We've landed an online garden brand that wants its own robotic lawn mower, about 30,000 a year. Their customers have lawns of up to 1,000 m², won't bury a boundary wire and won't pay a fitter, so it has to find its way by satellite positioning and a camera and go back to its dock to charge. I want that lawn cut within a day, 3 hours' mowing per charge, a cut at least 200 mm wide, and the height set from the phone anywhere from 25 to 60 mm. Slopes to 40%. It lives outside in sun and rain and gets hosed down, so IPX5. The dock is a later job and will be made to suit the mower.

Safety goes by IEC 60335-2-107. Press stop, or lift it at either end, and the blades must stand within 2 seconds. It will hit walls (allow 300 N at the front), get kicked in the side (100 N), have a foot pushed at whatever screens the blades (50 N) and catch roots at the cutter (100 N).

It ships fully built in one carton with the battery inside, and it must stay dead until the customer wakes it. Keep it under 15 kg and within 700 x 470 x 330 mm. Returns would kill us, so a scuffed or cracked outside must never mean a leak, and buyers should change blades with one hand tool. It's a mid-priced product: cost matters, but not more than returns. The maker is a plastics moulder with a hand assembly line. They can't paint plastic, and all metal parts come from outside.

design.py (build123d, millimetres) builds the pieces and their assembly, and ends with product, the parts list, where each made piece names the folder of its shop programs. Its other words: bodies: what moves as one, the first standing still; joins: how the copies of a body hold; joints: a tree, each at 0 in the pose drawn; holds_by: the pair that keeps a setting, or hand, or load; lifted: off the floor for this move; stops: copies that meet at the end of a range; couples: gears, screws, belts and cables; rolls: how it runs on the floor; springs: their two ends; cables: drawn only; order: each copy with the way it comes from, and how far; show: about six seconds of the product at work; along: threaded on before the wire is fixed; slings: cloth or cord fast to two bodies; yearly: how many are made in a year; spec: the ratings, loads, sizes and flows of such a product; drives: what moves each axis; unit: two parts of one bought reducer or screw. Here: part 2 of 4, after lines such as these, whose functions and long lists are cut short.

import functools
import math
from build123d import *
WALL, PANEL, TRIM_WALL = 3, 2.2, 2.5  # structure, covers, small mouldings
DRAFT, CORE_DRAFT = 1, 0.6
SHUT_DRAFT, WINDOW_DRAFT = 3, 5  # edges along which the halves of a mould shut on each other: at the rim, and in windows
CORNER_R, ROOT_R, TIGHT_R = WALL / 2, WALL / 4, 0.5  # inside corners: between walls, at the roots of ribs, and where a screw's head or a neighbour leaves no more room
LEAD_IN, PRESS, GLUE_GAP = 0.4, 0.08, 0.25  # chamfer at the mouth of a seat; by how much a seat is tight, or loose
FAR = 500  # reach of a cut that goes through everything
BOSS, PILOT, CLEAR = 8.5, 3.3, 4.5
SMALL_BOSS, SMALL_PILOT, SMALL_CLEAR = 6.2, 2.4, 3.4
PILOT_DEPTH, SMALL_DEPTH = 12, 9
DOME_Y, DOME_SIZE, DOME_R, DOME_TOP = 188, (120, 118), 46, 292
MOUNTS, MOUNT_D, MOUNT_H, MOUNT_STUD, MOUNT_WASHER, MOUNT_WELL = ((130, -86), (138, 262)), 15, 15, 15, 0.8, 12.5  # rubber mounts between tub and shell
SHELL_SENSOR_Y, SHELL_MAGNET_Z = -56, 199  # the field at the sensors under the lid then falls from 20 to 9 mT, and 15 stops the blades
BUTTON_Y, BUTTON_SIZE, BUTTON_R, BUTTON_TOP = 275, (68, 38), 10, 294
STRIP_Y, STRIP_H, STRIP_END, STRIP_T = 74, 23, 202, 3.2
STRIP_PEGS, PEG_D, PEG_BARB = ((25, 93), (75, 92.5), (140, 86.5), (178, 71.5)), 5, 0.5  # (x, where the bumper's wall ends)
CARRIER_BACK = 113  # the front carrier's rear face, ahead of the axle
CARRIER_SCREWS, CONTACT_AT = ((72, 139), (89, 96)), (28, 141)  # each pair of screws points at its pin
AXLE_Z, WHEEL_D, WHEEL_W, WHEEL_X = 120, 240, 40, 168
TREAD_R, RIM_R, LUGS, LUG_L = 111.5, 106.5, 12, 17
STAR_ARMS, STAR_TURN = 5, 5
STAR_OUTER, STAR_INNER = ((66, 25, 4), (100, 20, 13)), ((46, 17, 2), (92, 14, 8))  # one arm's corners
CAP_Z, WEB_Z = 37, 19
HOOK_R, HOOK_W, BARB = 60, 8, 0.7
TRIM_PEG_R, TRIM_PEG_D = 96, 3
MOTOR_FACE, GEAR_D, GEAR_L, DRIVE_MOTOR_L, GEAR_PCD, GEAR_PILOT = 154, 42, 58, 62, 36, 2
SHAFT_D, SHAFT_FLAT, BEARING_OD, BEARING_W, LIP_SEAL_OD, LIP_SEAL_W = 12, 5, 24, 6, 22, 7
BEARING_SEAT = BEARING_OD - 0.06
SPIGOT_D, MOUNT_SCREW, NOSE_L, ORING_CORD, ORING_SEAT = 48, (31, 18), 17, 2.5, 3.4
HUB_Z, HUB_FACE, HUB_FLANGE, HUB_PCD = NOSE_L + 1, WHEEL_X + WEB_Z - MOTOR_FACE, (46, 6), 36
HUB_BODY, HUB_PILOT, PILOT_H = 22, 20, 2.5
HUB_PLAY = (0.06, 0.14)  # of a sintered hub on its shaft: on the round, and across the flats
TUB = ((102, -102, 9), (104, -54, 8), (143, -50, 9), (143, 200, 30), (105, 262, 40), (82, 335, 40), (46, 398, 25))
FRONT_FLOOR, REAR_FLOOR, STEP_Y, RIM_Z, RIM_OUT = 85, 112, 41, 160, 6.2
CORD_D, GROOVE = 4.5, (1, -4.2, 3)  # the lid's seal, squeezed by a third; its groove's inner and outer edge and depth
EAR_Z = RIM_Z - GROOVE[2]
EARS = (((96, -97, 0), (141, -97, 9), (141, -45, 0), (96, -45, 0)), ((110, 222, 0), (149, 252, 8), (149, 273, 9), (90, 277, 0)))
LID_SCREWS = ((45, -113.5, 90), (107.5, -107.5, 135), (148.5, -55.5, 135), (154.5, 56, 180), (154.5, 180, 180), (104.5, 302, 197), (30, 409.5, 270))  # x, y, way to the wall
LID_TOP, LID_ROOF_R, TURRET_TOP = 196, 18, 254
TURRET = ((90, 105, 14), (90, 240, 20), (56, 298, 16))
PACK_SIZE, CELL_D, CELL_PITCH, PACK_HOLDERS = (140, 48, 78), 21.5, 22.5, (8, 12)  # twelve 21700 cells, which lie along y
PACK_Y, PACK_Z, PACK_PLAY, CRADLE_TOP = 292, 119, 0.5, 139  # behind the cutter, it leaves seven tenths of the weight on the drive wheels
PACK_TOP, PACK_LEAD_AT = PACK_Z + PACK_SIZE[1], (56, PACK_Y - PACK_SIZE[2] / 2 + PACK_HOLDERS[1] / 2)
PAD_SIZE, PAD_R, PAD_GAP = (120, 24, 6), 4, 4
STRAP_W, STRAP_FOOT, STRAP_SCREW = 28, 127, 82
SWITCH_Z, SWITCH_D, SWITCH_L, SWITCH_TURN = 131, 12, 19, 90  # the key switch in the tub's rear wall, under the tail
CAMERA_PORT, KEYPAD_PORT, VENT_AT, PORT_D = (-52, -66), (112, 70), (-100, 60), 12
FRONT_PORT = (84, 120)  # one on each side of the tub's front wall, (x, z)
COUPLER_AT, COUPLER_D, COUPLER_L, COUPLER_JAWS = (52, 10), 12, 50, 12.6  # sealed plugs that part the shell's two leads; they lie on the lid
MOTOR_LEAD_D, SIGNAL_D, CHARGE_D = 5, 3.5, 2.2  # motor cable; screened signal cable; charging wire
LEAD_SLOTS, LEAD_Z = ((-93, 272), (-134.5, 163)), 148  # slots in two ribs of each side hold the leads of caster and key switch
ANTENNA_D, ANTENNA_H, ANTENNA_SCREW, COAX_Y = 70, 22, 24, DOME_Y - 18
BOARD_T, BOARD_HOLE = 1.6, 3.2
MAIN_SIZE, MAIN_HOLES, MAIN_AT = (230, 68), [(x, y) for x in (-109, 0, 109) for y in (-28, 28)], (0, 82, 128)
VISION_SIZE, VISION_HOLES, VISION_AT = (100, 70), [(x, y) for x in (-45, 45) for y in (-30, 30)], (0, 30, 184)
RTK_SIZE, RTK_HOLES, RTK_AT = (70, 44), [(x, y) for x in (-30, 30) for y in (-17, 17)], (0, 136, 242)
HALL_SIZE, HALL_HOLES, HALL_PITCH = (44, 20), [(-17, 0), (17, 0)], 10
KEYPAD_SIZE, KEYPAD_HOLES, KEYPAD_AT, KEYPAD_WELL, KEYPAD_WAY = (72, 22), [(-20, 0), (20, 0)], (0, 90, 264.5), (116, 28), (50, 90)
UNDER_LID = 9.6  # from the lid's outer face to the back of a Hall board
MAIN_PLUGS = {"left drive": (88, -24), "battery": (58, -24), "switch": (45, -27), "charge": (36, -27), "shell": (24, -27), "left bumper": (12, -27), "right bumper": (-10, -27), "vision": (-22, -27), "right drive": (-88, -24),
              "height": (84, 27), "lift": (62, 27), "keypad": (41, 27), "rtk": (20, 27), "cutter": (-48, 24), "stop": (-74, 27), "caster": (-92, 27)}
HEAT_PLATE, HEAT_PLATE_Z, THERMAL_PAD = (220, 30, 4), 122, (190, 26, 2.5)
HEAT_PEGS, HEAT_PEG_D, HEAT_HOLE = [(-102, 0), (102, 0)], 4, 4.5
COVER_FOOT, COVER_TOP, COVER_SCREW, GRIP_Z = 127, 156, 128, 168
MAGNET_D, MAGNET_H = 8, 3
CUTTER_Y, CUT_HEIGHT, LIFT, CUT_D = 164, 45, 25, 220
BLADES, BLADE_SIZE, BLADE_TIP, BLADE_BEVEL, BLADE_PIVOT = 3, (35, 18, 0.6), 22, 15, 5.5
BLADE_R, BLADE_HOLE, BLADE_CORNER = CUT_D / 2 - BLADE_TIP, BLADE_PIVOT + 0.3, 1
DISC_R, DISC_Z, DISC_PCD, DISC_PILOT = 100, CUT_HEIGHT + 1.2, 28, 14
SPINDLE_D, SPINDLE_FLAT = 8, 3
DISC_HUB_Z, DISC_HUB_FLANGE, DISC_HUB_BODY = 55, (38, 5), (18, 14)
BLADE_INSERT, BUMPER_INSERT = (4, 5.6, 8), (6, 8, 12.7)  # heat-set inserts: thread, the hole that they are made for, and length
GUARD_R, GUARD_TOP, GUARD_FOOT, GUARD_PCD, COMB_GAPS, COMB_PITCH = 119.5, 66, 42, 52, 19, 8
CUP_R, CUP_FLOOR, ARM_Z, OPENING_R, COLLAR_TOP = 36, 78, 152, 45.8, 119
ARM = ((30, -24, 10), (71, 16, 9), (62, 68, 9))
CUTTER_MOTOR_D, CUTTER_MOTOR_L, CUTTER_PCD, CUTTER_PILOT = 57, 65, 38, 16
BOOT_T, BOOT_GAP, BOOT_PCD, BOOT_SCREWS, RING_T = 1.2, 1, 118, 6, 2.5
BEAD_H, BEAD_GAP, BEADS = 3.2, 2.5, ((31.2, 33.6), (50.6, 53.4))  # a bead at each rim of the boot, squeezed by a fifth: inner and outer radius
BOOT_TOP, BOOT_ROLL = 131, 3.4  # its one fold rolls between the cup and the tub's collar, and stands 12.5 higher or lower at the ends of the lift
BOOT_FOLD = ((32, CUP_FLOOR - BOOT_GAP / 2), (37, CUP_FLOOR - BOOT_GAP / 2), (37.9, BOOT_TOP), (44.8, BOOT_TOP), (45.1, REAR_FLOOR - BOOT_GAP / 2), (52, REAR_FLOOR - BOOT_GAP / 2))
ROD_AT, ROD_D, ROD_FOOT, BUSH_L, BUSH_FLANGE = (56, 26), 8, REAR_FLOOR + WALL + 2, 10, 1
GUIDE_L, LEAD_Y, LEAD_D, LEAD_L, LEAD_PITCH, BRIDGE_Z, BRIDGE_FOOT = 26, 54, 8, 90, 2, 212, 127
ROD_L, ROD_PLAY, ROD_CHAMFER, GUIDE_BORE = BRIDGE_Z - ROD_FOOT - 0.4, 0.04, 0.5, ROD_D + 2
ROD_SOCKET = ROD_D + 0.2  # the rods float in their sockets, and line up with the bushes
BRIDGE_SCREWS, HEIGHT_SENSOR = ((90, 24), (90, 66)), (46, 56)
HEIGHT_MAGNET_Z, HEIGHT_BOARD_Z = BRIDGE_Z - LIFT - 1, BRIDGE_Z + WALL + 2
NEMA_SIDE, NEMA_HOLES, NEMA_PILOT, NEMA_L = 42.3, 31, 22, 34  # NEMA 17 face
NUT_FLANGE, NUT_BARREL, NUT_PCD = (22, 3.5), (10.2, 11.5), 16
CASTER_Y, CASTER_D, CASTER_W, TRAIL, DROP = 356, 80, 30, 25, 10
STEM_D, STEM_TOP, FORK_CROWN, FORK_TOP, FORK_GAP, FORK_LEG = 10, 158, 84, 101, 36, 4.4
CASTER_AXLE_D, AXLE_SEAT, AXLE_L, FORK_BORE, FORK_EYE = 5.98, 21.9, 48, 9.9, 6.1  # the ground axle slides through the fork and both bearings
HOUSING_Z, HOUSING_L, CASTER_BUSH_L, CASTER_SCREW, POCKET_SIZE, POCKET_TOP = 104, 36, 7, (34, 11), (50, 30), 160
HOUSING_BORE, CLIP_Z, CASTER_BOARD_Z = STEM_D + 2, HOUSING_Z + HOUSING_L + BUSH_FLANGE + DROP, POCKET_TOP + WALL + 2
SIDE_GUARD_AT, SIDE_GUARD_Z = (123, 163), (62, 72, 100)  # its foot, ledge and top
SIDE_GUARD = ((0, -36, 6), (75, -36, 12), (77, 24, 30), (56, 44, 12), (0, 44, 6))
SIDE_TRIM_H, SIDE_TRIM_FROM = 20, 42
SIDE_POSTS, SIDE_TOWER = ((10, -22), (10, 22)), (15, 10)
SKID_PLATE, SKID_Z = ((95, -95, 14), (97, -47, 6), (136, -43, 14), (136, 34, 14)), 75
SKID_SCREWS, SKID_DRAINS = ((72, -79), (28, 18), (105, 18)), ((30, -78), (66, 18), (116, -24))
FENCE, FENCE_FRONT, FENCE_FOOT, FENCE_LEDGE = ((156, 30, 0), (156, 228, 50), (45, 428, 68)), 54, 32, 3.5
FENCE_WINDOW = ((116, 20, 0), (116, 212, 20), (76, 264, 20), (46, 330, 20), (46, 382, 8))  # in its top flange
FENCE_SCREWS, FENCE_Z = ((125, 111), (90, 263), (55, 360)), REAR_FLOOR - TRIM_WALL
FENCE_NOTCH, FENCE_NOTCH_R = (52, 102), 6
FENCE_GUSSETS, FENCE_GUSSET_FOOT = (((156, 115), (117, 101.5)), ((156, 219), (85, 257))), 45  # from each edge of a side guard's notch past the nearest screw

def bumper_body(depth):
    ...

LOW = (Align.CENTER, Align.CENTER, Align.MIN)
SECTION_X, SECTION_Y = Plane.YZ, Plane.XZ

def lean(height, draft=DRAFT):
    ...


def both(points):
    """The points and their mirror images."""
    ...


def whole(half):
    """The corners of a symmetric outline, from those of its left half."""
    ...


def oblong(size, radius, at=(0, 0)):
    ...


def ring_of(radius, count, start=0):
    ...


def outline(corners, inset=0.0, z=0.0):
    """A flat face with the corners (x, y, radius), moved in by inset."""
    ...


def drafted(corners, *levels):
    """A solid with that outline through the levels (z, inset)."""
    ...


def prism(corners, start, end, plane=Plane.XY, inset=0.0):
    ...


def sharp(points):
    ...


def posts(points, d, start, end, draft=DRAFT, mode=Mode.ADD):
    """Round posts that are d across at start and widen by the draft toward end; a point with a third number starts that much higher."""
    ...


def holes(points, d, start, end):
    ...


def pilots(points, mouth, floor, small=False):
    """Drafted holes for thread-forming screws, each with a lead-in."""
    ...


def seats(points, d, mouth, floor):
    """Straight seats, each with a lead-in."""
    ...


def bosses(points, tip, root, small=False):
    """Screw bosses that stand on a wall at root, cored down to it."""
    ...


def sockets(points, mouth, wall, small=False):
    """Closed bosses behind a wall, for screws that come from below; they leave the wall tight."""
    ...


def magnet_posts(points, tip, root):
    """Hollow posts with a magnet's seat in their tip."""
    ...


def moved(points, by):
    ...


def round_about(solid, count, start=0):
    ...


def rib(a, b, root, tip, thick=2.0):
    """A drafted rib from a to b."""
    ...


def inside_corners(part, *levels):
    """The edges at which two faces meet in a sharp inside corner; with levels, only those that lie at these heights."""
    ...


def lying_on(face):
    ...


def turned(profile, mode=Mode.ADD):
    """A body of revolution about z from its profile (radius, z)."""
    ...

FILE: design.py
def make_bumper_strip():
    band = [(0, STRIP_Y - STRIP_H / 2, 0), (STRIP_END, STRIP_Y - STRIP_H / 2, 5), (STRIP_END, STRIP_Y + STRIP_H / 2, 5), (0, STRIP_Y + STRIP_H / 2, 0)]
    grooves = [prism(oblong((2 * STRIP_END - 14, 3), 1.2, (0, STRIP_Y + side * STRIP_H / 6)), 50, 110) - bumper_body(1.4 - STRIP_T) for side in (1, -1)]
    with BuildPart() as pegs:  # their barbs spread behind the bumper's wall
        places = [(x, STRIP_Y, wall) for x, wall in STRIP_PEGS]
        posts(places, PEG_D - 1, -5, -2.5, math.degrees(math.atan((PEG_BARB + 0.5) / 2.5)))
        posts(places, PEG_D + 2 * PEG_BARB, -2.5, 3, 0)
        add(bumper_body(WALL + 0.1), mode=Mode.INTERSECT)
        posts(places, PEG_D - 0.2, -3, 10, 0)
    with BuildPart() as strip:
        add(bumper_body(-STRIP_T))
        add(prism(band, 45, 110), mode=Mode.INTERSECT)
        add(bumper_body(-0.1) - pegs.part, mode=Mode.SUBTRACT)
        add(grooves, mode=Mode.SUBTRACT)
        mirror(about=Plane.YZ)
    return strip.part


# ---------------------------------------------------------------- drive wheel
def star(arm):
    """The corners of a star from those of one side of an arm."""
    corners = [*((a, -b, r) for a, b, r in arm), *reversed(arm)]
    return [(*tuple(Vector(a, b).rotate(Axis.Z, 360 * k / STAR_ARMS))[:2], r) for k in range(STAR_ARMS) for a, b, r in corners]


VALLEY = 180 / STAR_ARMS


@functools.cache
def make_wheel():
    # all of it lies behind the cap and the tread
    inner, web_top = RIM_R - WALL, WEB_Z + WALL
    with BuildPart() as wheel:
        turned([(HUB_PILOT / 2 + 0.1, WEB_Z), (inner, WEB_Z), (inner + 0.3, 0), (RIM_R, 0), (RIM_R + 0.5, WEB_Z + 1), (RIM_R, CAP_Z), (inner + 0.3, CAP_Z), (inner, web_top), (HUB_PILOT / 2 + 0.1, web_top)])
        turned([(31, WEB_Z + 1), (31.3, 5), (33.3, 5), (33.6, WEB_Z + 1)])
        add(round_about(rib((32, 0), (inner + 1.5, 0), WEB_Z + 1, 5, 2.4), 2 * STAR_ARMS, VALLEY / 2))
        fillet(inside_corners(wheel.part), CORNER_R)
        add(round_about(drafted(oblong((3, 8), 0, (RIM_R + 0.5, 0)), (8, 0.3), (WEB_Z + 1, 0), (WEB_Z + 3.5, 0), (32, 0.3)), LUGS))  # keys in the tread
        holes(HUB_HOLES, 5.5, 0, WHEEL_W)
        add(round_about(prism(oblong((5, HOOK_W + 1), 0, (HOOK_R - 2.4, 0)), WEB_Z - 1, web_top + 1), STAR_ARMS, VALLEY), mode=Mode.SUBTRACT)
    return wheel.part


def make_tread():
    def lug(edge, way):
        """Its flanks spread toward the middle of the tread."""
        sections = [outline([(TREAD_R - 2, -w - 3.5, 0), (r, -w, 1), (r, w, 1), (TREAD_R - 2, w + 3.5, 0)], z=edge + way * z).outer_wire()
                    for z, w, r in ((0, 2.2, WHEEL_D / 2 - 5), (3, 2.4, WHEEL_D / 2 - 0.1), (LUG_L, 3, WHEEL_D / 2))]
        return Solid.make_loft(sections, ruled=True)
    with BuildPart() as tread:
        turned([(RIM_R - 1, 0), (TREAD_R - 1.4, 0), (TREAD_R - 0.4, 1), (TREAD_R, WHEEL_W / 2), (TREAD_R - 0.4, WHEEL_W - 1), (TREAD_R - 1.4, WHEEL_W), (RIM_R + 0.1, WHEEL_W), (RIM_R, CAP_Z), (RIM_R - 1, CAP_Z)])
        add(round_about(lug(WHEEL_W / 2 + LUG_L, -1), LUGS) + round_about(lug(WHEEL_W / 2 - LUG_L, 1), LUGS, 180 / LUGS))
        add(make_wheel(), mode=Mode.SUBTRACT)
    return tread.part


def make_wheel_cap():
    top = CAP_Z + PANEL
    pocket, dell = [(50, -13.5, 3), (89, -11.5, 7), (89, 11.5, 7), (50, 13.5, 3)], [(71.5, -12, 4), (97, -31, 3), (102, 0, 60), (97, 31, 3), (71.5, 12, 4)]
    pockets = lambda levels: round_about(drafted(pocket, *levels), STAR_ARMS)[1:]  # one arm is left flush
    chevron = lambda r, w: drafted(sharp([(r, -w), (96, -w - 0.72 * (96 - r)), (96, 4 - w - 0.72 * (96 - r)), (r + 3.2, 1.6 - w), (r + 3.2, w - 1.6), (96, w - 4 + 0.72 * (96 - r)), (96, w + 0.72 * (96 - r)), (r, w)]), (top - 4, 0), (top - 1.2, 0.6))
    # a hook leads in at 30 degrees, and lets go over a ramp of 50 when the cap is prised off
    levels = ((WEB_Z - 3.2, 1.9, -0.8, -0.1), (WEB_Z - 0.6, 1.98, BARB, -0.02), (WEB_Z, 2, 0, 0), (CAP_Z + 1, 2.5, -0.2, lean(CAP_Z + 1 - WEB_Z, WINDOW_DRAFT)))
    hook = Solid.make_loft([outline(oblong((back + out, HOOK_W + 2 * wider), 0, (HOOK_R + (out - back) / 2, 0)), z=z).outer_wire() for z, back, out, wider in levels], ruled=True)
    with BuildPart() as cap:
        turned([(0, CAP_Z), (RIM_R - 0.4, CAP_Z), (RIM_R - 0.4, top), (40, top), (38.5, top + 1), (35.5, top + 1), (34, top), (0, top + 0.8)])
        add(pockets([(CAP_Z - 5, -0.3), (CAP_Z + 0.5, -PANEL)]) + round_about(drafted(dell, (CAP_Z - 3, -0.8), (CAP_Z + 0.5, -1.1)), STAR_ARMS, VALLEY))
        add(pockets([(top - 5, 2), (top + 1, -0.4)]) + round_about(drafted(dell, (top - 3, 1.5), (top + 1, 0.5)), STAR_ARMS, VALLEY), mode=Mode.SUBTRACT)
        add(round_about(chevron(78, 8), STAR_ARMS, VALLEY) + round_about(chevron(87, 4), STAR_ARMS, VALLEY))
        # five hooks, each under a window that the trim hides
        add(round_about(prism(oblong((3, HOOK_W + 6), 0, (HOOK_R + 1.3, 0)), CAP_Z - 1, top + 1), STAR_ARMS, VALLEY), mode=Mode.SUBTRACT)
        add(round_about(hook, STAR_ARMS, VALLEY))
        holes(ring_of(TRIM_PEG_R, STAR_ARMS), TRIM_PEG_D, CAP_Z - 1, top + 1)
    return cap.part


def make_wheel_trim():
    with BuildPart() as trim:
        add(drafted(star(STAR_OUTER), (0, 0), (PANEL - 0.6, 0), (PANEL, 0.6)))
        add(drafted(star(STAR_INNER), (0, 0), (PANEL - 0.6, -0.1), (PANEL, -0.7)), mode=Mode.SUBTRACT)
        posts(ring_of(TRIM_PEG_R, STAR_ARMS), TRIM_PEG_D - GLUE_GAP, -PANEL - 0.4, 1, 0)
        chamfer(trim.edges().group_by(Axis.Z)[0], 0.4)
    return trim.part


# ---------------------------------------------------------------- side guards
SIDE_PEGS = ((52, -37.3), (77.4, -10), (67.5, 35.2))


def make_left_guard():
    (foot, ledge, top), (tower, bore) = SIDE_GUARD_Z, SIDE_TOWER
    skirt = [(x + 5 * (x == 0), y, r) for x, y, r in SIDE_GUARD]
    with BuildPart() as room:
        add(drafted(skirt, (foot, TRIM_WALL - 6.2), (ledge - TRIM_WALL, TRIM_WALL - 6)))
        add(drafted(SIDE_GUARD, (foot, TRIM_WALL - 0.2), (top - 4, TRIM_WALL + 0.4), (top - TRIM_WALL, TRIM_WALL + 2)))
        posts(SIDE_POSTS, tower + 0.8, ledge + 6, top, 0.5, Mode.SUBTRACT)  # the towers go on inside, each with a rib
        add([rib((x, y), (100, y), top, ledge + 7) for x, y in SIDE_POSTS], mode=Mode.SUBTRACT)
    with BuildPart() as guard:
        add(drafted(SIDE_GUARD, (ledge, 0), (top, lean(top - ledge))))
        fillet(guard.edges().group_by(Axis.Z)[-1], 4)
        add(drafted(skirt, (foot, -6.2), (ledge - 1, -6), (ledge, -5.2)))
        posts(SIDE_POSTS, tower, FENCE_Z, top - 2)  # towers that clamp the fence to the tub
        add(room.part, mode=Mode.SUBTRACT)
        posts(SIDE_POSTS, bore, FENCE_Z - WALL, ledge + 5, CORE_DRAFT, Mode.SUBTRACT)
        holes(SIDE_POSTS, CLEAR, top, FENCE_Z)
        holes(SIDE_PEGS, 2 + GLUE_GAP, ledge - TRIM_WALL - 1, ledge)
    return guard.part


def make_left_guard_trim():
    ledge = SIDE_GUARD_Z[1]
    top = ledge + SIDE_TRIM_H
    with BuildPart() as trim:
        add(drafted(SIDE_GUARD, (ledge, -3), (top, -2.6)))
        add(drafted(SIDE_GUARD, (ledge, -0.1), (top, -0.3)), mode=Mode.SUBTRACT)
        add(prism(sharp([(0, 0), (SIDE_TRIM_FROM, ledge - 1), (SIDE_TRIM_FROM + 1, top + 1), (-FAR, FAR)]), -FAR, FAR, SECTION_Y), mode=Mode.SUBTRACT)
        posts(SIDE_PEGS, 2, ledge - TRIM_WALL, ledge + 1, 0)
    return trim.part


def make_right_guard():
    with BuildPart() as guard:
        add(make_left_guard())
        mirror(about=Plane.YZ, mode=Mode.REPLACE)
    return guard.part


def make_right_guard_trim():
    with BuildPart() as trim:
        add(make_left_guard_trim())
        mirror(about=Plane.YZ, mode=Mode.REPLACE)
    return trim.part


SIDE_HOLES = both(moved(SIDE_POSTS, SIDE_GUARD_AT))


def make_blade_fence():
    wall, taper, ledge_top = whole(FENCE), lean(REAR_FLOOR - FENCE_FOOT), FENCE_FOOT + TRIM_WALL
    notch = oblong(FENCE_NOTCH, FENCE_NOTCH_R, (FENCE[0][0] + 14, SIDE_GUARD_AT[1] + 4))
    with BuildPart() as gussets:  # they hold the wall upright where the notches part it from the flange
        for a, b in FENCE_GUSSETS:
            run = Vector(b) - Vector(a)
            slope = sharp([(0, FENCE_GUSSET_FOOT), (2 * TRIM_WALL, FENCE_GUSSET_FOOT), (run.length, FENCE_Z + 1), (0, FENCE_Z + 1)])
            add(rib(a, b, FENCE_Z + 1, FENCE_GUSSET_FOOT, 2.6) & prism(slope, -WALL, WALL, Plane(Vector(a), x_dir=run, z_dir=(run.Y, -run.X, 0))))
        mirror(about=Plane.YZ)
    with BuildPart() as room:
        add(drafted(wall, (FENCE_FOOT, TRIM_WALL), (FENCE_Z - 1, taper + TRIM_WALL), (FENCE_Z, taper + TRIM_WALL + 1)))
        add(gussets.part, mode=Mode.SUBTRACT)
    with BuildPart() as fence:
        add(drafted(wall, (FENCE_FOOT, 0), (REAR_FLOOR - 1.5, taper), (REAR_FLOOR, taper + 1.5)))
        add(prism(wall, FENCE_FOOT, ledge_top, inset=-FENCE_LEDGE))
        add(room.part, mode=Mode.SUBTRACT)
        add(prism(whole(FENCE_WINDOW), FENCE_Z - 1, REAR_FLOOR), mode=Mode.SUBTRACT)
        for side in (1, -1):  # the side guards stand in these
            add(drafted([(side * x, y, r) for x, y, r in notch], (SIDE_GUARD_Z[0] - 1, lean(REAR_FLOOR - SIDE_GUARD_Z[0], SHUT_DRAFT)), (REAR_FLOOR, 0)), mode=Mode.SUBTRACT)
        # it is open in front, where the grass comes in, and its ends are ramped
        add(prism(sharp([(0, 0), (0, FAR), (FENCE_FRONT - 3, REAR_FLOOR + 1), (FENCE_FRONT, FENCE_FOOT + 18), (FENCE_FRONT + 20, FENCE_FOOT - 2)]), -FAR, FAR, SECTION_X), mode=Mode.SUBTRACT)
        holes(both(FENCE_SCREWS) + SIDE_HOLES, CLEAR, FENCE_Z, REAR_FLOOR)
    return fence.part


def make_skid_plate():
    """A pan whose rim slopes at 45 degrees. It hangs on towers, so that a knock between them bends it before it reaches the tub's floor; its rim has only 1 mm to go."""
    (tower, bore), screws, plan, thick = SIDE_TOWER, both(SKID_SCREWS), whole(SKID_PLATE), WALL * math.sqrt(2)
    rim, floor, seat = FRONT_FLOOR - 1, SKID_Z + WALL, FRONT_FLOOR - WALL
    with BuildPart() as plate:
        add(drafted(plan, (SKID_Z, rim - SKID_Z), (rim, 0)))
        add(drafted(plan, (floor, rim - floor + thick), (rim + 1, thick - 1)), mode=Mode.SUBTRACT)
        posts(screws, tower, FRONT_FLOOR, floor - 1)
        posts(screws, bore, seat, SKID_Z, CORE_DRAFT, Mode.SUBTRACT)  # the screws' heads lie in these, out of harm's way
        holes(screws, CLEAR, seat, FRONT_FLOOR)
        holes(both(SKID_DRAINS), 6, SKID_Z, floor)
    return plate.part


# ---------------------------------------------------------------- tub, lid and battery strap
FORWARD = Rot(90, 0, 0)  # y for height, z forward
DRIVES = [Rot(0, 0, turn) * Location(Plane((MOTOR_FACE, 0, AXLE_Z), x_dir=(0, 1, 0), z_dir=(1, 0, 0))) for turn in (0, 180)]
MOUNT_HOLES = both([MOUNT_SCREW, (MOUNT_SCREW[0], -MOUNT_SCREW[1])])
CASTER_HOLES = both([CASTER_SCREW, (CASTER_SCREW[0], -CASTER_SCREW[1])])
BOOT_HOLES = ring_of(BOOT_PCD / 2, BOOT_SCREWS)
LUGS_AT = [Pos(side * x, y, 0) * Rot(0, 0, 90 + side * (way - 90)) for x, y, way in LID_SCREWS for side in (1, -1)]
LID_HOLES = both([(x, y) for x, y, _ in LID_SCREWS])
LUG = oblong((16, 13), 6.4, (1.5, 0))
STRAP_HOLES = both([(STRAP_SCREW, PACK_Y)])


def tub_front(z):
    """How far the tub's front wall stands ahead of the axle at that height."""
    return -TUB[0][1] - lean(RIM_Z - z)


@functools.cache
def tub_body(depth):
    """The tub's outside, or the room in it."""
    floor = FRONT_FLOOR + depth
    with BuildPart() as body:
        add(drafted(whole(TUB), (floor, depth + lean(RIM_Z - floor)), (RIM_Z + depth, depth - lean(depth))))
        add(prism([(STEP_Y - depth - 4, 0, 0), (STEP_Y - depth, REAR_FLOOR + depth, 2 + depth), (FAR, REAR_FLOOR + depth, 0), (FAR, 0, 0)], -FAR, FAR, SECTION_X), mode=Mode.SUBTRACT)
        floors = [body.faces().filter_by(Plane.XY).sort_by(Axis.Z)[k] for k in (0, 1)]
        fillet(floors[0].edges() + floors[1].edges().sort_by(Axis.Y)[1:], WALL + CORNER_R - depth)
    return body.part


def make_tub():
    pocket, (pack_l, _, pack_w) = oblong(POCKET_SIZE, 8, (0, CASTER_Y)), PACK_SIZE
    at_cutter, at_caster = (lambda points, y=y: moved(points, (0, y)) for y in (CUTTER_Y, CASTER_Y))
    rear_top, wall_face = REAR_FLOOR + WALL, TUB[2][0] - 2.5 - MOTOR_FACE
    with BuildPart() as ribs:
        for x in (50, 120):  # cradles under the gear motors
            add([rib((side * x, -26), (side * x, STEP_Y), FRONT_FLOOR + 1, AXLE_Z - 12, 2.4) for side in (1, -1)])
        add([rib((x, STEP_Y + 5), (x, end), REAR_FLOOR + 1, HEAT_PLATE_Z, 2.2) for x, end in both([(STRAP_SCREW, 340), (116, 240)])])
        add(rib((-116, MAIN_AT[1]), (116, MAIN_AT[1]), REAR_FLOOR + 1, HEAT_PLATE_Z, 2.2))
        add([rib((-STRAP_SCREW, y), (STRAP_SCREW, y), REAR_FLOOR + 1, PACK_Z, 2.2) for y in (PACK_Y - pack_w / 2 + 4, PACK_Y + pack_w / 2 - 4)])  # under the pack's two cell holders
        add([rib((x, y), (math.copysign(150, x), y), REAR_FLOOR + 1, RIM_Z - 8, 2.2) for x, y in both([(130, 60), (130, 100), (130, 163), (87, LEAD_SLOTS[0][1]), (66, 340)])])
        add([drafted(oblong((SIGNAL_D - 0.2, 4), 0, slot), (LEAD_Z - SIGNAL_D / 2, 0), (RIM_Z, -0.15)) for slot in both(LEAD_SLOTS)], mode=Mode.SUBTRACT)
        with Locations(DRIVES):
            holes([(0, 0)], GEAR_D + 1, 0, -MOTOR_FACE)
        add(tub_body(WALL / 2), mode=Mode.INTERSECT)
    with BuildPart() as tub:
        add(tub_body(0))
        # rim with the seal's groove, lugs for the lid and ears for the shell's mounts
        add([prism(whole(TUB), EAR_Z - WALL, EAR_Z, inset=-RIM_OUT), drafted(whole(TUB), (EAR_Z, 0.1 - RIM_OUT), (RIM_Z, 0.2 - RIM_OUT))])
        fillet(inside_corners(tub.part, EAR_Z - WALL), CORNER_R)
        add([prism(corners, EAR_Z - WALL, EAR_Z) for ear in EARS for corners in (ear, [(-x, y, r) for x, y, r in ear])])
        add([rib((side * x0, y), (side * x1, y), EAR_Z - 1, EAR_Z - 15, 2.4) for x0, x1, y in ((100, 138, -74), (106, 146, 253)) for side in (1, -1)])
        with Locations(LUGS_AT):
            add([prism(LUG, EAR_Z - WALL, EAR_Z), rib((3, 0), (13, 0), EAR_Z - 1, RIM_Z - PILOT_DEPTH + 1, 2.2)])
        posts(LID_HOLES, BOSS, RIM_Z - PILOT_DEPTH, EAR_Z - 1)
        posts(LID_HOLES, BOSS, RIM_Z, EAR_Z - 1)
        with Locations(DRIVES):
            posts([(0, 0)], SPIGOT_D + 8, 0, wall_face)
        fillet(inside_corners(tub.part).filter_by(lambda edge: math.hypot((edge @ 0.5).Y, (edge @ 0.5).Z - AXLE_Z) < SPIGOT_D / 2 + 5), CORNER_R)
        with Locations(DRIVES):
            posts(MOUNT_HOLES, BOSS, 0, wall_face)
        with Locations(FORWARD):
            posts(both(CARRIER_SCREWS), BOSS, CARRIER_BACK, -TUB[0][1] - 2.5)
        add(tub_body(WALL), mode=Mode.SUBTRACT)
        add(prism(whole(TUB), EAR_Z, RIM_Z, inset=GROOVE[1]) - prism(whole(TUB), EAR_Z, RIM_Z, inset=GROOVE[0]), mode=Mode.SUBTRACT)
        fillet(inside_corners(tub.part, EAR_Z).filter_by(lying_on(outline(whole(TUB), GROOVE[1] - 0.1, EAR_Z))), ROOT_R)
        add(ribs.part)
        pilots(LID_HOLES, RIM_Z, RIM_Z - PILOT_DEPTH)
        holes(both(MOUNTS), CLEAR, EAR_Z - WALL, EAR_Z)
        with Locations(DRIVES):
            posts([(0, 0)], SPIGOT_D + 0.5, 0, wall_face - WALL, -CORE_DRAFT, Mode.SUBTRACT)
            seats([(0, 0)], SPIGOT_D + 4, 0, -ORING_SEAT)  # squeezes the O-ring by a fifth
            pilots(MOUNT_HOLES, 0, -PILOT_DEPTH)
        with Locations(FORWARD):
            pilots(both(CARRIER_SCREWS), CARRIER_BACK, CARRIER_BACK - PILOT_DEPTH)
            holes(both([FRONT_PORT]), PORT_D, CARRIER_BACK, tub_front(FRONT_PORT[1]) - WALL - 1)
            holes([(0, SWITCH_Z)], SWITCH_D + 0.3, -TUB[-1][1] - 1, -TUB[-1][1] + WALL + 2)
        # the pack's cradle: guides on all four sides, each with a lead-in, and bosses for the strap
        guides = [Pos(side * x, PACK_Y + end * (pack_w / 2 + PACK_PLAY)) * Rot(0, 0, 90 * end) for x, end in ((45, -1), (50, 1)) for side in (1, -1)]
        guides += [Pos(side * (pack_l / 2 + PACK_PLAY), PACK_Y + y) * Rot(0, 0, 90 - 90 * side) for y in (-pack_w / 2 + 7, pack_w / 2 - 7) for side in (1, -1)]
        with Locations(guides):
            add(Solid.make_loft([outline(sharp([(face, -w), (back, -w), (back, w), (face, w)]), z=z).outer_wire()
                                 for z, face, back, w in ((REAR_FLOOR + 1, -0.1, 3.6, 7), (CRADLE_TOP - 4, 0.2, 3.1, 6.6), (CRADLE_TOP, 1.9, 3, 6.5))], ruled=True))
        bosses(STRAP_HOLES, STRAP_FOOT, rear_top)
        # the caster's pocket, open below
        add(drafted(pocket, (REAR_FLOOR + 1, -WALL), (POCKET_TOP + WALL, lean(POCKET_TOP - REAR_FLOOR) - WALL)))
        add(drafted(pocket, (REAR_FLOOR, 0), (POCKET_TOP, lean(POCKET_TOP - REAR_FLOOR))), mode=Mode.SUBTRACT)
        fillet(inside_corners(tub.part, POCKET_TOP) + inside_corners(tub.part, rear_top).filter_by(lying_on(outline(pocket, -WALL - 1, rear_top))), CORNER_R)
        posts(at_caster(HALL_HOLES), SMALL_BOSS, CASTER_BOARD_Z - SMALL_DEPTH - 2, POCKET_TOP + 1)
        bosses(at_caster(HALL_HOLES), CASTER_BOARD_Z, POCKET_TOP + WALL, small=True)
        add([rib((x, TUB[0][1] + 3), (x, -25), FRONT_FLOOR + 1, FRONT_FLOOR + 10, 2.2) for x in (-50, 50)])  # stiffen the front floor
        sockets(at_caster(CASTER_HOLES) + SIDE_HOLES + both(FENCE_SCREWS), REAR_FLOOR, rear_top)
        sockets(both(SKID_SCREWS), FRONT_FLOOR, FRONT_FLOOR + WALL)
        # cutter opening, rod sockets, and bosses for the bridge and the main board
        posts([(0, CUTTER_Y)], 2 * OPENING_R + 4.6, COLLAR_TOP, REAR_FLOOR + 1)
        fillet(inside_corners(tub.part, rear_top).filter_by(lambda edge: math.hypot((edge @ 0.5).X, (edge @ 0.5).Y - CUTTER_Y) < OPENING_R + WALL), CORNER_R)
        posts([(0, CUTTER_Y)], 2 * OPENING_R, REAR_FLOOR, COLLAR_TOP, DRAFT, Mode.SUBTRACT)
        posts([(0, CUTTER_Y)], 2 * OPENING_R + 2.4, REAR_FLOOR, REAR_FLOOR + 1.2, -45, Mode.SUBTRACT)
        sockets(at_cutter(BOOT_HOLES), REAR_FLOOR, rear_top, small=True)
        posts(at_cutter(both([ROD_AT])), ROD_D + 6, ARM_Z - BUSH_FLANGE - LIFT, REAR_FLOOR + 1)
        seats(at_cutter(both([ROD_AT])), ROD_SOCKET, ARM_Z - BUSH_FLANGE - LIFT, ROD_FOOT)
        bosses(at_cutter(both(BRIDGE_SCREWS)), BRIDGE_FOOT, rear_top)
        bosses(moved(MAIN_HOLES, MAIN_AT), MAIN_AT[2], rear_top, small=True)
        bosses(both([(COVER_SCREW, MAIN_AT[1])]), COVER_FOOT, rear_top)
        posts(moved(HEAT_PEGS, MAIN_AT), HEAT_PEG_D, HEAT_PLATE_Z + WALL, REAR_FLOOR + 1, 0)
    return tub.part


def lid_body(depth):
    roof = [(x, y, max(r, LID_ROOF_R)) for x, y, r in TUB]
    levels = ((TUB, RIM_Z, depth), (TUB, LID_TOP - 18 - 0.3 * depth, 0.5 + depth), (roof, LID_TOP - depth, 12 + 0.55 * depth))
    with BuildPart() as body:
        add(Solid.make_loft([outline(whole(plan), inset, z).outer_wire() for plan, z, inset in levels], ruled=True))
        fillet(body.edges().group_by(Axis.Z)[-1], WALL + CORNER_R - depth)
        add(drafted(whole(TURRET), (LID_TOP - 10, depth), (TURRET_TOP - 4 - 0.4 * depth, 1.3 + depth), (TURRET_TOP - depth, 5 + 0.4 * depth)))
        fillet(body.edges().group_by(Axis.Z)[-1], WALL + CORNER_R - depth)
    return body.part

def make_lid():
    roof, turret_roof = LID_TOP - WALL, TURRET_TOP - WALL
    with BuildPart() as lid:
        add([lid_body(0), prism(whole(TUB), RIM_Z, RIM_Z + WALL, inset=-RIM_OUT)])
        with Locations(LUGS_AT):
            add(prism(LUG, RIM_Z, RIM_Z + WALL))
        fillet(inside_corners(lid.part, RIM_Z + WALL, LID_TOP), CORNER_R)
        posts([RTK_AT[:2]], 18, TURRET_TOP + 2, TURRET_TOP - 1, 30)  # raised pad for the sprue
        add(lid_body(WALL), mode=Mode.SUBTRACT)
        posts([RTK_AT[:2]], 14, turret_roof + 2, turret_roof - 1, 30, Mode.SUBTRACT)
        add([rib((-100, y), (100, y), roof + 1, roof - 6) for y in (-30, 76)] + [rib((x, -31.5), (x, 77.5), roof + 1, roof - 5) for x in (-78, 78)])
        holes(LID_HOLES, CLEAR, RIM_Z, RIM_Z + WALL)
        holes([CAMERA_PORT, KEYPAD_PORT, VENT_AT], PORT_D, roof, LID_TOP)
        for x, y in both([COUPLER_AT]):  # jaws that pinch the soft bodies of the couplers
            add([rib((jaw, y - 8), (jaw, y + 8), LID_TOP - 1, LID_TOP + COUPLER_D - 2) for jaw in (x - COUPLER_JAWS / 2, x + COUPLER_JAWS / 2)])
        holes(both([(ANTENNA_SCREW, DOME_Y)]), SMALL_CLEAR, turret_roof, TURRET_TOP)
        holes([(0, COAX_Y)], 6, turret_roof, TURRET_TOP)
        bosses(moved(VISION_HOLES, VISION_AT), VISION_AT[2], roof, small=True)
        bosses(moved(RTK_HOLES, RTK_AT), RTK_AT[2], turret_roof, small=True)
        for y, top in ((BUTTON_Y, TURRET_TOP), (SHELL_SENSOR_Y, LID_TOP)):  # the Hall boards of stop button and shell
            posts(moved(HALL_HOLES, (0, y)), SMALL_BOSS, top + 2, top - 1)
            bosses(moved(HALL_HOLES, (0, y)), top - UNDER_LID + BOARD_T, top - WALL, small=True)
    return lid.part


def make_battery_strap():
    """It spans the pack, and squeezes the foam pad on it by a third."""
    roof, inside = PACK_TOP + PAD_GAP, PACK_SIZE[0] / 2 + 2
    taper = lean(roof - STRAP_FOOT, SHUT_DRAFT)
    with BuildPart() as strap:
        add(drafted(oblong((2 * inside + 2 * WALL, STRAP_W), 0), (STRAP_FOOT, -taper), (roof + WALL, 0)))
        add(prism(oblong((2 * STRAP_SCREW + 10, STRAP_W + 2 * taper + 2), 4), STRAP_FOOT, STRAP_FOOT + WALL))
        add(prism(sharp(whole([(inside + taper, STRAP_FOOT), (inside, roof)])), -FAR, FAR, SECTION_Y), mode=Mode.SUBTRACT)
        add([rib((-inside, y), (inside, y), roof + 1, roof + WALL + 5, 2.4) for y in (3 - STRAP_W / 2, STRAP_W / 2 - 3)])
        holes(both([(STRAP_SCREW, 0)]), CLEAR, STRAP_FOOT, STRAP_FOOT + WALL)
    return strap.part


def cut_pad(size):
    with BuildPart() as pad:
        with BuildSketch():
            RectangleRounded(*size[:2], PAD_R)
        extrude(amount=size[2])
    return pad.part


def make_battery_pad():
    return cut_pad(PAD_SIZE)


def make_thermal_pad():
    return cut_pad(THERMAL_PAD)


def make_heat_plate():
    with BuildPart() as plate:
        Box(*HEAT_PLATE, align=LOW)
        holes(HEAT_PEGS, HEAT_HOLE, 0, HEAT_PLATE[2])
    return plate.part


def make_board_cover():
    """It spans the main board between its two rows of sockets, and keeps the cables off its parts."""
    length, width, top, eaves, (grip_x, grip_y) = MAIN_SIZE[0] + 10, 30, COVER_TOP, COVER_TOP - 7, MAIN_PLUGS["cutter"]
    with BuildPart() as cover:
        add(drafted(oblong((length, width), 0), (COVER_FOOT, -0.5), (top, 0)))
        add(prism(oblong((2 * COVER_SCREW + 12, width + 4), 4), COVER_FOOT, COVER_FOOT + WALL))
        add(drafted(oblong((length, width), 0), (COVER_FOOT, PANEL - 0.5), (top - PANEL, PANEL)), mode=Mode.SUBTRACT)
        add(prism(sharp(whole([(length / 2 - PANEL, COVER_FOOT), (length / 2 - PANEL - lean(eaves - COVER_FOOT, SHUT_DRAFT), eaves)])), -FAR, FAR, SECTION_Y), mode=Mode.SUBTRACT)
        add([drafted(oblong((4, 18), 1.9, (12 * k, 0)), (top - PANEL, 0), (top, -0.1)) for k in range(-8, 9)], mode=Mode.SUBTRACT)  # vents
        holes(both([(COVER_SCREW, 0)]), CLEAR, COVER_FOOT, COVER_FOOT + WALL)
        # an ear on a post grips the cutter's moving lead 20 above its mated plug, where the wires have met in their sheath
        add(Solid.make_loft([outline(oblong((wide, PANEL), 0, (grip_x, width / 2 + out)), z=z).outer_wire() for z, wide, out in ((eaves, 14 + 2 * lean(GRIP_Z - eaves, SHUT_DRAFT), -0.6), (GRIP_Z, 14, 0))], ruled=True))
        add(prism(sharp(moved(whole([(7, width / 2 - PANEL / 2 - grip_y), (7, 5.5)]), (grip_x, grip_y))), GRIP_Z, GRIP_Z + PANEL))
        holes([(grip_x, grip_y)], MOTOR_LEAD_D, GRIP_Z, GRIP_Z + PANEL)
        add(prism(sharp(moved(whole([(2, 0), (2, 3), (3.2, 6)]), (grip_x, grip_y))), GRIP_Z, GRIP_Z + PANEL), mode=Mode.SUBTRACT)
    return cover.part


def bare_board(size, screws):
    with BuildPart() as board:
        with BuildSketch():
            RectangleRounded(*size, 2)
            with Locations(screws):
                Circle(BOARD_HOLE / 2, mode=Mode.SUBTRACT)
        extrude(amount=BOARD_T)
    return board.part


def make_main_board():
    return bare_board(MAIN_SIZE, MAIN_HOLES)


def make_vision_board():
    return bare_board(VISION_SIZE, VISION_HOLES)


def make_rtk_board():
    return bare_board(RTK_SIZE, RTK_HOLES)


def make_keypad_board():
    return bare_board(KEYPAD_SIZE, KEYPAD_HOLES)


def make_hall_board():
    return bare_board(HALL_SIZE, HALL_HOLES)


# ---------------------------------------------------------------- wheel drive
GEAR_HOLES = ring_of(GEAR_PCD / 2, 4, 45)
BEARING_END = GEAR_PILOT + BEARING_W


def mount_body():
    """The mount as it leaves the mould, before the bearing's seat is bored."""
    plate = whole([(14, -29, 10), (37, -23, 6), (37, 23, 6), (14, 29, 10)])
    seal_floor = NOSE_L - LIP_SEAL_W
    with BuildPart() as mount:
        add(prism(plate, 0, WALL))
        turned([(GEAR_D / 2 + 0.15, 1), (GEAR_D / 2 + 0.15, -8.2), (GEAR_D / 2 + 0.8, -9), (SPIGOT_D / 2 - 0.8, -9), (SPIGOT_D / 2, -8), (SPIGOT_D / 2, 1)])
        posts([(0, 0)], BEARING_OD + 4.6, NOSE_L, 1)
        add(round_about(rib((13, 0), (27, 0), 1, 11, 2.4), 4))
        fillet(inside_corners(mount.part, 0, WALL), TIGHT_R)
        posts([(0, 0)], BEARING_OD - 0.4, 0, BEARING_END, -1.5, Mode.SUBTRACT)
        posts([(0, 0)], BEARING_OD + 2 * LEAD_IN, 0, 1, -45, Mode.SUBTRACT)
        seats([(0, 0)], LIP_SEAL_OD, NOSE_L, seal_floor)
        posts([(0, 0)], BEARING_OD - 4, BEARING_END, seal_floor, 10, Mode.SUBTRACT)
        holes(GEAR_HOLES, SMALL_CLEAR, 0, WALL)
        holes(MOUNT_HOLES, CLEAR, 0, WALL)
    return mount.part


def make_motor_mount():
    with BuildPart() as mount:
        add(mount_body())
        holes([(0, 0)], BEARING_SEAT, 0, BEARING_END)
    return mount.part


def two_flats(d, flat):
    with BuildSketch() as section:
        Circle(d / 2)
        Rectangle(2 * flat, 2 * d, mode=Mode.INTERSECT)
    return section.sketch


HUB_HOLES = ring_of(HUB_PCD / 2, 3)


def hub_bore(d=SHAFT_D, flat=SHAFT_FLAT):
    return two_flats(d + HUB_PLAY[0], flat + HUB_PLAY[1] / 2)


def hub_blank():
    """The hub as it is sintered, before its holes are drilled and tapped."""
    flange_d, flange_t = HUB_FLANGE
    back, top = HUB_FACE - flange_t, HUB_FACE + PILOT_H
    with BuildPart() as hub:
        turned([(0, HUB_Z), (HUB_BODY / 2, HUB_Z), (HUB_BODY / 2, back), (flange_d / 2, back), (flange_d / 2, HUB_FACE), (HUB_PILOT / 2, HUB_FACE),
                (HUB_PILOT / 2, top - LEAD_IN), (HUB_PILOT / 2 - 0.2, top - LEAD_IN), (HUB_PILOT / 2 - 0.2 - LEAD_IN, top), (0, top)])
        extrude(hub_bore(), top, mode=Mode.SUBTRACT)
    return hub.part


def make_wheel_hub():
    with BuildPart() as hub:
        add(hub_blank())
        holes(HUB_HOLES, 5, HUB_Z, HUB_FACE)  # M5
    return hub.part


# ---------------------------------------------------------------- cutter and lift
CUTTER_HOLES, GUARD_HOLES, DISC_HOLES = ring_of(CUTTER_PCD / 2, 4), ring_of(GUARD_PCD / 2, 4, 45), ring_of(DISC_PCD / 2, 3, 60)
NEMA_SCREWS = both([(NEMA_HOLES / 2, side * NEMA_HOLES / 2) for side in (1, -1)])
NUT_SCREWS = both([(NUT_PCD / 2, 0)])
RODS = both([ROD_AT])
RING_Z = REAR_FLOOR - BEAD_GAP - RING_T


def cored(points, bore, foot, top):
    """Holes as they are moulded before they are reamed to bore: undersize, with the lead-in at both ends."""
    posts(points, bore - 1.8, foot, top, mode=Mode.SUBTRACT)
    for end, way in ((foot, 1), (top, -1)):
        posts(points, bore + 2 * LEAD_IN, end, end + 1.5 * way, -45, Mode.SUBTRACT)


def cup_body():
    """The cup as it leaves the mould, before the seats of its bushes are reamed."""
    floor, arm_top, seal_mouth = CUP_FLOOR + WALL, ARM_Z + WALL, CUP_FLOOR - LIP_SEAL_W
    flare = lean(ARM_Z - CUP_FLOOR)
    with BuildPart() as cup:
        turned([(0, CUP_FLOOR), (CUP_R, CUP_FLOOR), (CUP_R + flare, ARM_Z), (CUP_R + 5, ARM_Z), (CUP_R + 5, arm_top), (0, arm_top)])
        add(prism(whole(ARM), ARM_Z, arm_top))
        add(drafted(whole(ARM), (arm_top, 0), (arm_top + 6, 0.2)) - drafted(whole(ARM), (arm_top, 2.4), (arm_top + 6, 2.2)))
        add([rib((side * 22, 24), (side * 28, ARM[2][1] - 1.5), arm_top - 1, arm_top + 6, 2.4) for side in (1, -1)])
        posts([(0, 0)], 2 * (CUP_R + flare), arm_top + 8, arm_top - 1)
        posts(RODS, ROD_D + 7, ARM_Z + GUIDE_L, ARM_Z + 1)
        add([rib((x / 2, y / 2), (0.9 * x, 0.9 * y), arm_top - 1, arm_top + 7.5, 2.4) for x, y in RODS])
        magnet_posts([HEIGHT_SENSOR], HEIGHT_MAGNET_Z, arm_top)
        posts([(0, 0)], 2 * (CUP_R - WALL), floor, arm_top + 8, mode=Mode.SUBTRACT)
        fillet(inside_corners(cup.part, floor, ARM_Z), CORNER_R)
        fillet(inside_corners(cup.part, arm_top).filter_by(lying_on(outline(whole(ARM), 1, arm_top))), ROOT_R)
        cored(RODS, GUIDE_BORE, ARM_Z, ARM_Z + GUIDE_L)
        holes([(0, LEAD_Y)], NUT_BARREL[0] + 0.2, ARM_Z, arm_top)
        holes(moved(NUT_SCREWS, (0, LEAD_Y)), SMALL_CLEAR, ARM_Z, arm_top)
        holes(moved(NEMA_SCREWS, (0, LEAD_Y)), 5, ARM_Z, arm_top + 8)  # a key reaches the stepper's screws through these
        # under the floor: the lip seal's housing and the guard's bosses
        posts([(0, 0)], LIP_SEAL_OD + 5, seal_mouth, CUP_FLOOR + 1)
        fillet(inside_corners(cup.part, CUP_FLOOR), CORNER_R)
        seats([(0, 0)], LIP_SEAL_OD, seal_mouth, CUP_FLOOR)
        holes([(0, 0)], CUTTER_PILOT + 0.1, CUP_FLOOR, floor)
        holes(CUTTER_HOLES, CLEAR, CUP_FLOOR, floor)
        bosses(GUARD_HOLES, GUARD_TOP, CUP_FLOOR)
    return cup.part


def make_motor_cup():
    with BuildPart() as cup:
        add(cup_body())
        holes(RODS, GUIDE_BORE, ARM_Z, ARM_Z + GUIDE_L)
    return cup.part


def make_guide_rod():
    with BuildPart() as rod:
        Cylinder((ROD_D - ROD_PLAY) / 2, ROD_L, align=LOW)
        chamfer(rod.edges().filter_by(GeomType.CIRCLE), ROD_CHAMFER)
    return rod.part


def make_lift_bridge():
    top, socket_mouth = BRIDGE_Z + WALL, ARM_Z + GUIDE_L + BUSH_FLANGE + LIFT
    front, back, inside = 13, 78, 72
    spread = lean(BRIDGE_Z - BRIDGE_FOOT, SHUT_DRAFT)
    arch = lambda x, z: whole([(x + spread, BRIDGE_FOOT - 1, 0), (x + lean(BRIDGE_Z - z, SHUT_DRAFT), z, WALL)])

    def box(depth):
        """Its legs lean as far as the edges of the arch between them."""
        plan = lambda wider, deeper: oblong((2 * (inside + WALL + wider), back - front + 2 * deeper), WALL + CORNER_R, (0, (front + back) / 2))
        return Solid.make_loft([outline(plan(*more), depth, z).outer_wire() for z, more in ((BRIDGE_FOOT, (spread, 2.2)), (top - depth, (0, 0)))], ruled=True)
    with BuildPart() as bridge:
        add(box(0))
        fillet(bridge.edges().group_by(Axis.Z)[-1], WALL)
        add(prism(oblong((2 * BRIDGE_SCREWS[0][0] + 14, back - front + 8), 6, (0, (front + back) / 2)), BRIDGE_FOOT, BRIDGE_FOOT + WALL))
        for side in (1, -1):  # gussets on the feet
            add(Solid.make_loft([outline(oblong((width, thick), 0, (side * (inside + 2 + width / 2), (front + back) / 2)), z=z).outer_wire() for z, width, thick in ((BRIDGE_FOOT + 1, 21, 3), (BRIDGE_Z - 12, 6, 1.6))], ruled=True))
        fillet(inside_corners(bridge.part), CORNER_R)
        add(box(WALL), mode=Mode.SUBTRACT)
        fillet(inside_corners(bridge.part, BRIDGE_Z), CORNER_R)
        posts(RODS, ROD_D + 6, socket_mouth, BRIDGE_Z + 1)
        fillet(inside_corners(bridge.part, BRIDGE_Z), ROOT_R)
        add([prism(arch(inside - 2.2, socket_mouth + 1), start, end, SECTION_Y) for start, end in ((-FAR, WALL + 1 - back), (-front - WALL - 1, FAR))], mode=Mode.SUBTRACT)
        seats(RODS, ROD_SOCKET, socket_mouth, BRIDGE_Z)
        holes([(0, LEAD_Y)], NEMA_PILOT + 0.2, BRIDGE_Z, top)
        holes(moved(NEMA_SCREWS, (0, LEAD_Y)), SMALL_CLEAR, BRIDGE_Z, top)
        holes(both(BRIDGE_SCREWS), CLEAR, BRIDGE_FOOT, BRIDGE_FOOT + WALL)
        posts(moved(HALL_HOLES, HEIGHT_SENSOR), SMALL_BOSS, HEIGHT_BOARD_Z - SMALL_DEPTH, BRIDGE_Z + 1)
        bosses(moved(HALL_HOLES, HEIGHT_SENSOR), HEIGHT_BOARD_Z, top, small=True)
    return bridge.part


def make_boot():
    with BuildPart() as boot:
        with BuildSketch(SECTION_Y):
            with BuildLine():
                FilletPolyline(*BOOT_FOLD, radius=(2, BOOT_ROLL, BOOT_ROLL, 2))
            trace(line_width=BOOT_T)
        revolve(axis=Axis.Z)
        for (inner, outer), face in zip(BEADS, (CUP_FLOOR, REAR_FLOOR)):
            top, foot = face + (BEAD_H - BEAD_GAP) / 2, face - (BEAD_H + BEAD_GAP) / 2
            turned([(inner, top, 0.3), (inner + 0.1, foot, 1), (outer - 0.1, foot, 1), (outer, top, 0.3)])
    return boot.part


def make_boot_ring():
    """A groove holds the boot's outer bead; lands at the screws set its squeeze, and a deep rim keeps that even between them."""
    (bead_in, bead_out), outer, floor = BEADS[1], BOOT_PCD / 2 + 7, REAR_FLOOR - BEAD_GAP
    with BuildPart() as ring:
        turned([(OPENING_R + 1.4, RING_Z), (outer - 2.6, RING_Z, CORNER_R), (outer - 2.4, RING_Z - 6), (outer - 0.15, RING_Z - 6), (outer, floor), (outer - 0.1, REAR_FLOOR), (outer - 2.4, REAR_FLOOR), (outer - 2.5, floor, ROOT_R),
                (bead_out + 2.8, floor, ROOT_R), (bead_out + 2.7, REAR_FLOOR), (bead_out + 0.6, REAR_FLOOR), (bead_out + 0.5, floor, ROOT_R),
                (bead_in - 0.5, floor, ROOT_R), (bead_in - 0.6, REAR_FLOOR - BOOT_GAP), (OPENING_R + 2.2, REAR_FLOOR - BOOT_GAP), (OPENING_R + 1.5, REAR_FLOOR - BOOT_GAP - 0.7)])
        add(round_about(drafted(oblong((10, 7), 0, (BOOT_PCD / 2 + 0.7, 0)), (floor - 1, 0), (REAR_FLOOR, 0.1)), BOOT_SCREWS))
        holes(BOOT_HOLES, SMALL_CLEAR, RING_Z, REAR_FLOOR)
    return ring.part


def make_cutter_guard():
    under, clamp, inner = GUARD_TOP - WALL, CUP_FLOOR - BOOT_GAP, GUARD_R - WALL
    (bead_in, bead_out), seat = BEADS[0], CUP_FLOOR - BEAD_GAP
    gap = drafted(oblong((12, 9), 0, (GUARD_R - 1, 0)), (GUARD_FOOT, 0), (under - 4, 0.8))
    gusset = Solid.make_loft([outline(oblong((depth + 1, thick), 0, (inner + (1 - depth) / 2, 0)), z=z).outer_wire() for z, depth, thick in ((GUARD_FOOT + 2, 0.2, 1.5), (under + 0.5, 12, 2))], ruled=True)
    taper = lean(GUARD_TOP - GUARD_FOOT, SHUT_DRAFT)
    with BuildPart() as guard:
        turned([(DISC_HUB_FLANGE[0] / 2 + 1, under), (inner - taper + 0.1, under, 2), (inner, GUARD_FOOT), (GUARD_R, GUARD_FOOT), (GUARD_R - taper, GUARD_TOP, 5), (DISC_HUB_FLANGE[0] / 2 + 1.1, GUARD_TOP)])
        turned([(bead_in + 0.2, under + 1), (CUP_R - 0.6, under + 1), (CUP_R - 0.8, clamp), (bead_out + 0.4, clamp), (bead_out + 0.3, seat), (bead_in + 0.4, seat)])  # holds the boot's inner bead against the cup
        fillet(inside_corners(guard.part, GUARD_TOP), ROOT_R)
        add(round_about(rib((CUP_R - 2, 0), (inner - 5, 0), under + 1, GUARD_TOP + 5), 12, 15))
        add([Rot(0, 0, COMB_PITCH * (k - COMB_GAPS // 2) - 90) * gap for k in range(COMB_GAPS)], mode=Mode.SUBTRACT)  # the comb lets grass in and turns stones away; it lies 230 behind the bumper, inside the fence
        add([Rot(0, 0, COMB_PITCH * (k - COMB_GAPS / 2) - 90) * gusset for k in range(COMB_GAPS + 1)])  # each tooth is backed against a knock
        holes(GUARD_HOLES, CLEAR, under, GUARD_TOP)
    return guard.part


def disc_hub_blank():
    """The hub as it is sintered. The spindle's two flats drive it, and the end screw draws it against their shoulders."""
    (flange_d, flange_t), (body_d, length) = DISC_HUB_FLANGE, DISC_HUB_BODY
    with BuildPart() as hub:
        turned([(0, -PILOT_H), (DISC_PILOT / 2 - 0.2 - LEAD_IN, -PILOT_H), (DISC_PILOT / 2 - 0.2, LEAD_IN - PILOT_H), (DISC_PILOT / 2, LEAD_IN - PILOT_H), (DISC_PILOT / 2, 0),
                (flange_d / 2, 0), (flange_d / 2, flange_t), (body_d / 2, flange_t), (body_d / 2, length), (0, length)])
        extrude(hub_bore(SPINDLE_D, SPINDLE_FLAT), length, both=True, mode=Mode.SUBTRACT)
    return hub.part


def make_disc_hub():
    with BuildPart() as hub:
        add(disc_hub_blank())
        holes(DISC_HOLES, 4, 0, DISC_HUB_FLANGE[1])  # M4
    return hub.part


def make_cutting_disc():
    top, pivots, (_, insert_hole, insert_l) = DISC_Z + WALL, ring_of(BLADE_R, BLADES), BLADE_INSERT
    with BuildPart() as disc:
        turned([(DISC_PILOT / 2 + 0.1, DISC_HUB_Z), (DISC_PILOT / 2 + 0.15, DISC_HUB_Z - WALL), (20, DISC_HUB_Z - WALL, 2), (30, DISC_Z, 5), (DISC_R, DISC_Z), (DISC_R - 0.2, top + 4), (DISC_R - 2.4, top + 4), (DISC_R - 2.6, top), (31, top, 2), (21, DISC_HUB_Z, 5)])
        add(round_about(rib((25, 0), (DISC_R - 1.5, 0), DISC_Z + 2.5, top + 3), 2 * BLADES))
        posts(pivots, 2 * insert_hole, DISC_Z + insert_l + 3, top - 1)
        holes(pivots, insert_hole - PRESS, DISC_Z, DISC_Z + insert_l + 1)
        holes(DISC_HOLES, CLEAR, DISC_Z, DISC_HUB_Z)
    return disc.part


def make_blade():
    length, width, thick = BLADE_SIZE
    bevel = thick / math.tan(math.radians(BLADE_BEVEL))
    with BuildPart() as blade:
        add(prism(sharp(whole([(width / 2, 0), (width / 2 - bevel, thick)])), BLADE_TIP - length, BLADE_TIP, SECTION_X))
        add(prism(oblong((length, width), BLADE_CORNER, (BLADE_TIP - length / 2, 0)), 0, thick), mode=Mode.INTERSECT)
        holes([(0, 0)], BLADE_HOLE, 0, thick)
    return blade.part


# ---------------------------------------------------------------- caster
def housing_body():
    """The housing as it leaves the die, before the seat of its bushes is reamed."""
    under, top = REAR_FLOOR - WALL, HOUSING_Z + HOUSING_L
    pocket = oblong(POCKET_SIZE, 8)
    with BuildPart() as housing:
        add(prism(oblong((2 * CASTER_SCREW[0] + 16, 2 * CASTER_SCREW[1] + 18), 7), under, REAR_FLOOR))
        add(drafted(pocket, (under + 1, 0.15), (REAR_FLOOR + 6, 0.5)) - drafted(pocket, (under + 1, 2.6), (REAR_FLOOR + 6, 2.4)))  # enters the tub's pocket
        posts([(0, 0)], STEM_D + 7.5, top, under + 1)
        posts([(0, 0)], STEM_D + 8.4, HOUSING_Z, under + 1)
        add(round_about(rib((8, 0), (POCKET_SIZE[1] / 2 - 1.6, 0), under + 1, top - 12, 2.4), 4))
        cored([(0, 0)], HOUSING_BORE, HOUSING_Z, top)
        holes(CASTER_HOLES, CLEAR, under, REAR_FLOOR)
    return housing.part


def make_caster_housing():
    with BuildPart() as housing:
        add(housing_body())
        holes([(0, 0)], HOUSING_BORE, HOUSING_Z, HOUSING_Z + HOUSING_L)
    return housing.part


STEM_R = (STEM_D - ROD_PLAY) / 2
STEM_PROFILE = ((0, FORK_CROWN), (STEM_R - 0.5, FORK_CROWN), (STEM_R, FORK_CROWN + 0.5), (STEM_R, STEM_TOP), (MAGNET_D / 2 + 0.03, STEM_TOP), (MAGNET_D / 2 + 0.03, STEM_TOP - MAGNET_H), (0, STEM_TOP - MAGNET_H))
AXLE_PROFILE = ((0, -AXLE_L), (CASTER_AXLE_D / 2 - 0.5, -AXLE_L), (CASTER_AXLE_D / 2, 0.5 - AXLE_L), (CASTER_AXLE_D / 2, 0), (5, 0), (5, 1.5), (4.5, 2), (0, 2))
STEM_GROOVE, AXLE_GROOVE = (8, CLIP_Z, CLIP_Z + 1.05), (5, -2 * AXLE_SEAT - 0.75, -2 * AXLE_SEAT)  # for DIN 6799 clips: diameter, from, to


def grooved_pin(profile, groove):
    d, start, end = groove
    with BuildPart() as pin:
        turned(profile)
        turned([(d / 2, start), (d, start), (d, end), (d / 2, end)], Mode.SUBTRACT)
    return pin.part


def make_caster_stem():
    return grooved_pin(STEM_PROFILE, STEM_GROOVE)


def fork_body():
    """The fork as it leaves the die, before its holes are drilled."""
    axle_z, crown_top, outer = CASTER_D / 2, FORK_CROWN + 4, FORK_GAP / 2 + FORK_LEG
    front, rear = -18, TRAIL + 11
    leg = prism([(front + 3, FORK_CROWN + 1, 0), (rear - 2, FORK_CROWN + 1, 0), (TRAIL + 8, axle_z - 9, 7), (TRAIL - 7, axle_z - 9, 7)], -FAR, FAR, SECTION_X)
    taper = lean(FORK_CROWN - axle_z + 10)
    with BuildPart() as fork:
        for side in (1, -1):
            add(leg & prism(sharp([(side * FORK_GAP / 2, FORK_CROWN + 1), (side * outer, FORK_CROWN + 1), (side * (outer - taper), axle_z - 10), (side * (FORK_GAP / 2 + taper), axle_z - 10)]), -FAR, FAR, SECTION_Y))
        add(drafted(oblong((2 * outer + 2, rear - front), 2, (0, (front + rear) / 2)), (FORK_CROWN, 0), (crown_top - 1, 0), (crown_top, 1)))
        posts([(0, 0)], STEM_D + 6.4, FORK_TOP, crown_top - 1)
        add([Rot(0, 0, turn) * rib((7, 0), (reach, 0), crown_top - 1, crown_top + 7, 2.6) for turn, reach in ((0, 20), (55, 30), (125, 30), (180, 20), (270, 16))])
        posts([(0, 0)], STEM_D - 1.6, FORK_CROWN, FORK_TOP, mode=Mode.SUBTRACT)
    return fork.part


def make_caster_fork():
    with BuildPart() as fork:
        add(fork_body())
        holes([(0, 0)], FORK_BORE, FORK_CROWN, FORK_TOP)
        with Locations(SECTION_X):
            holes([(TRAIL, CASTER_D / 2)], FORK_EYE, -FAR, FAR)
    return fork.part
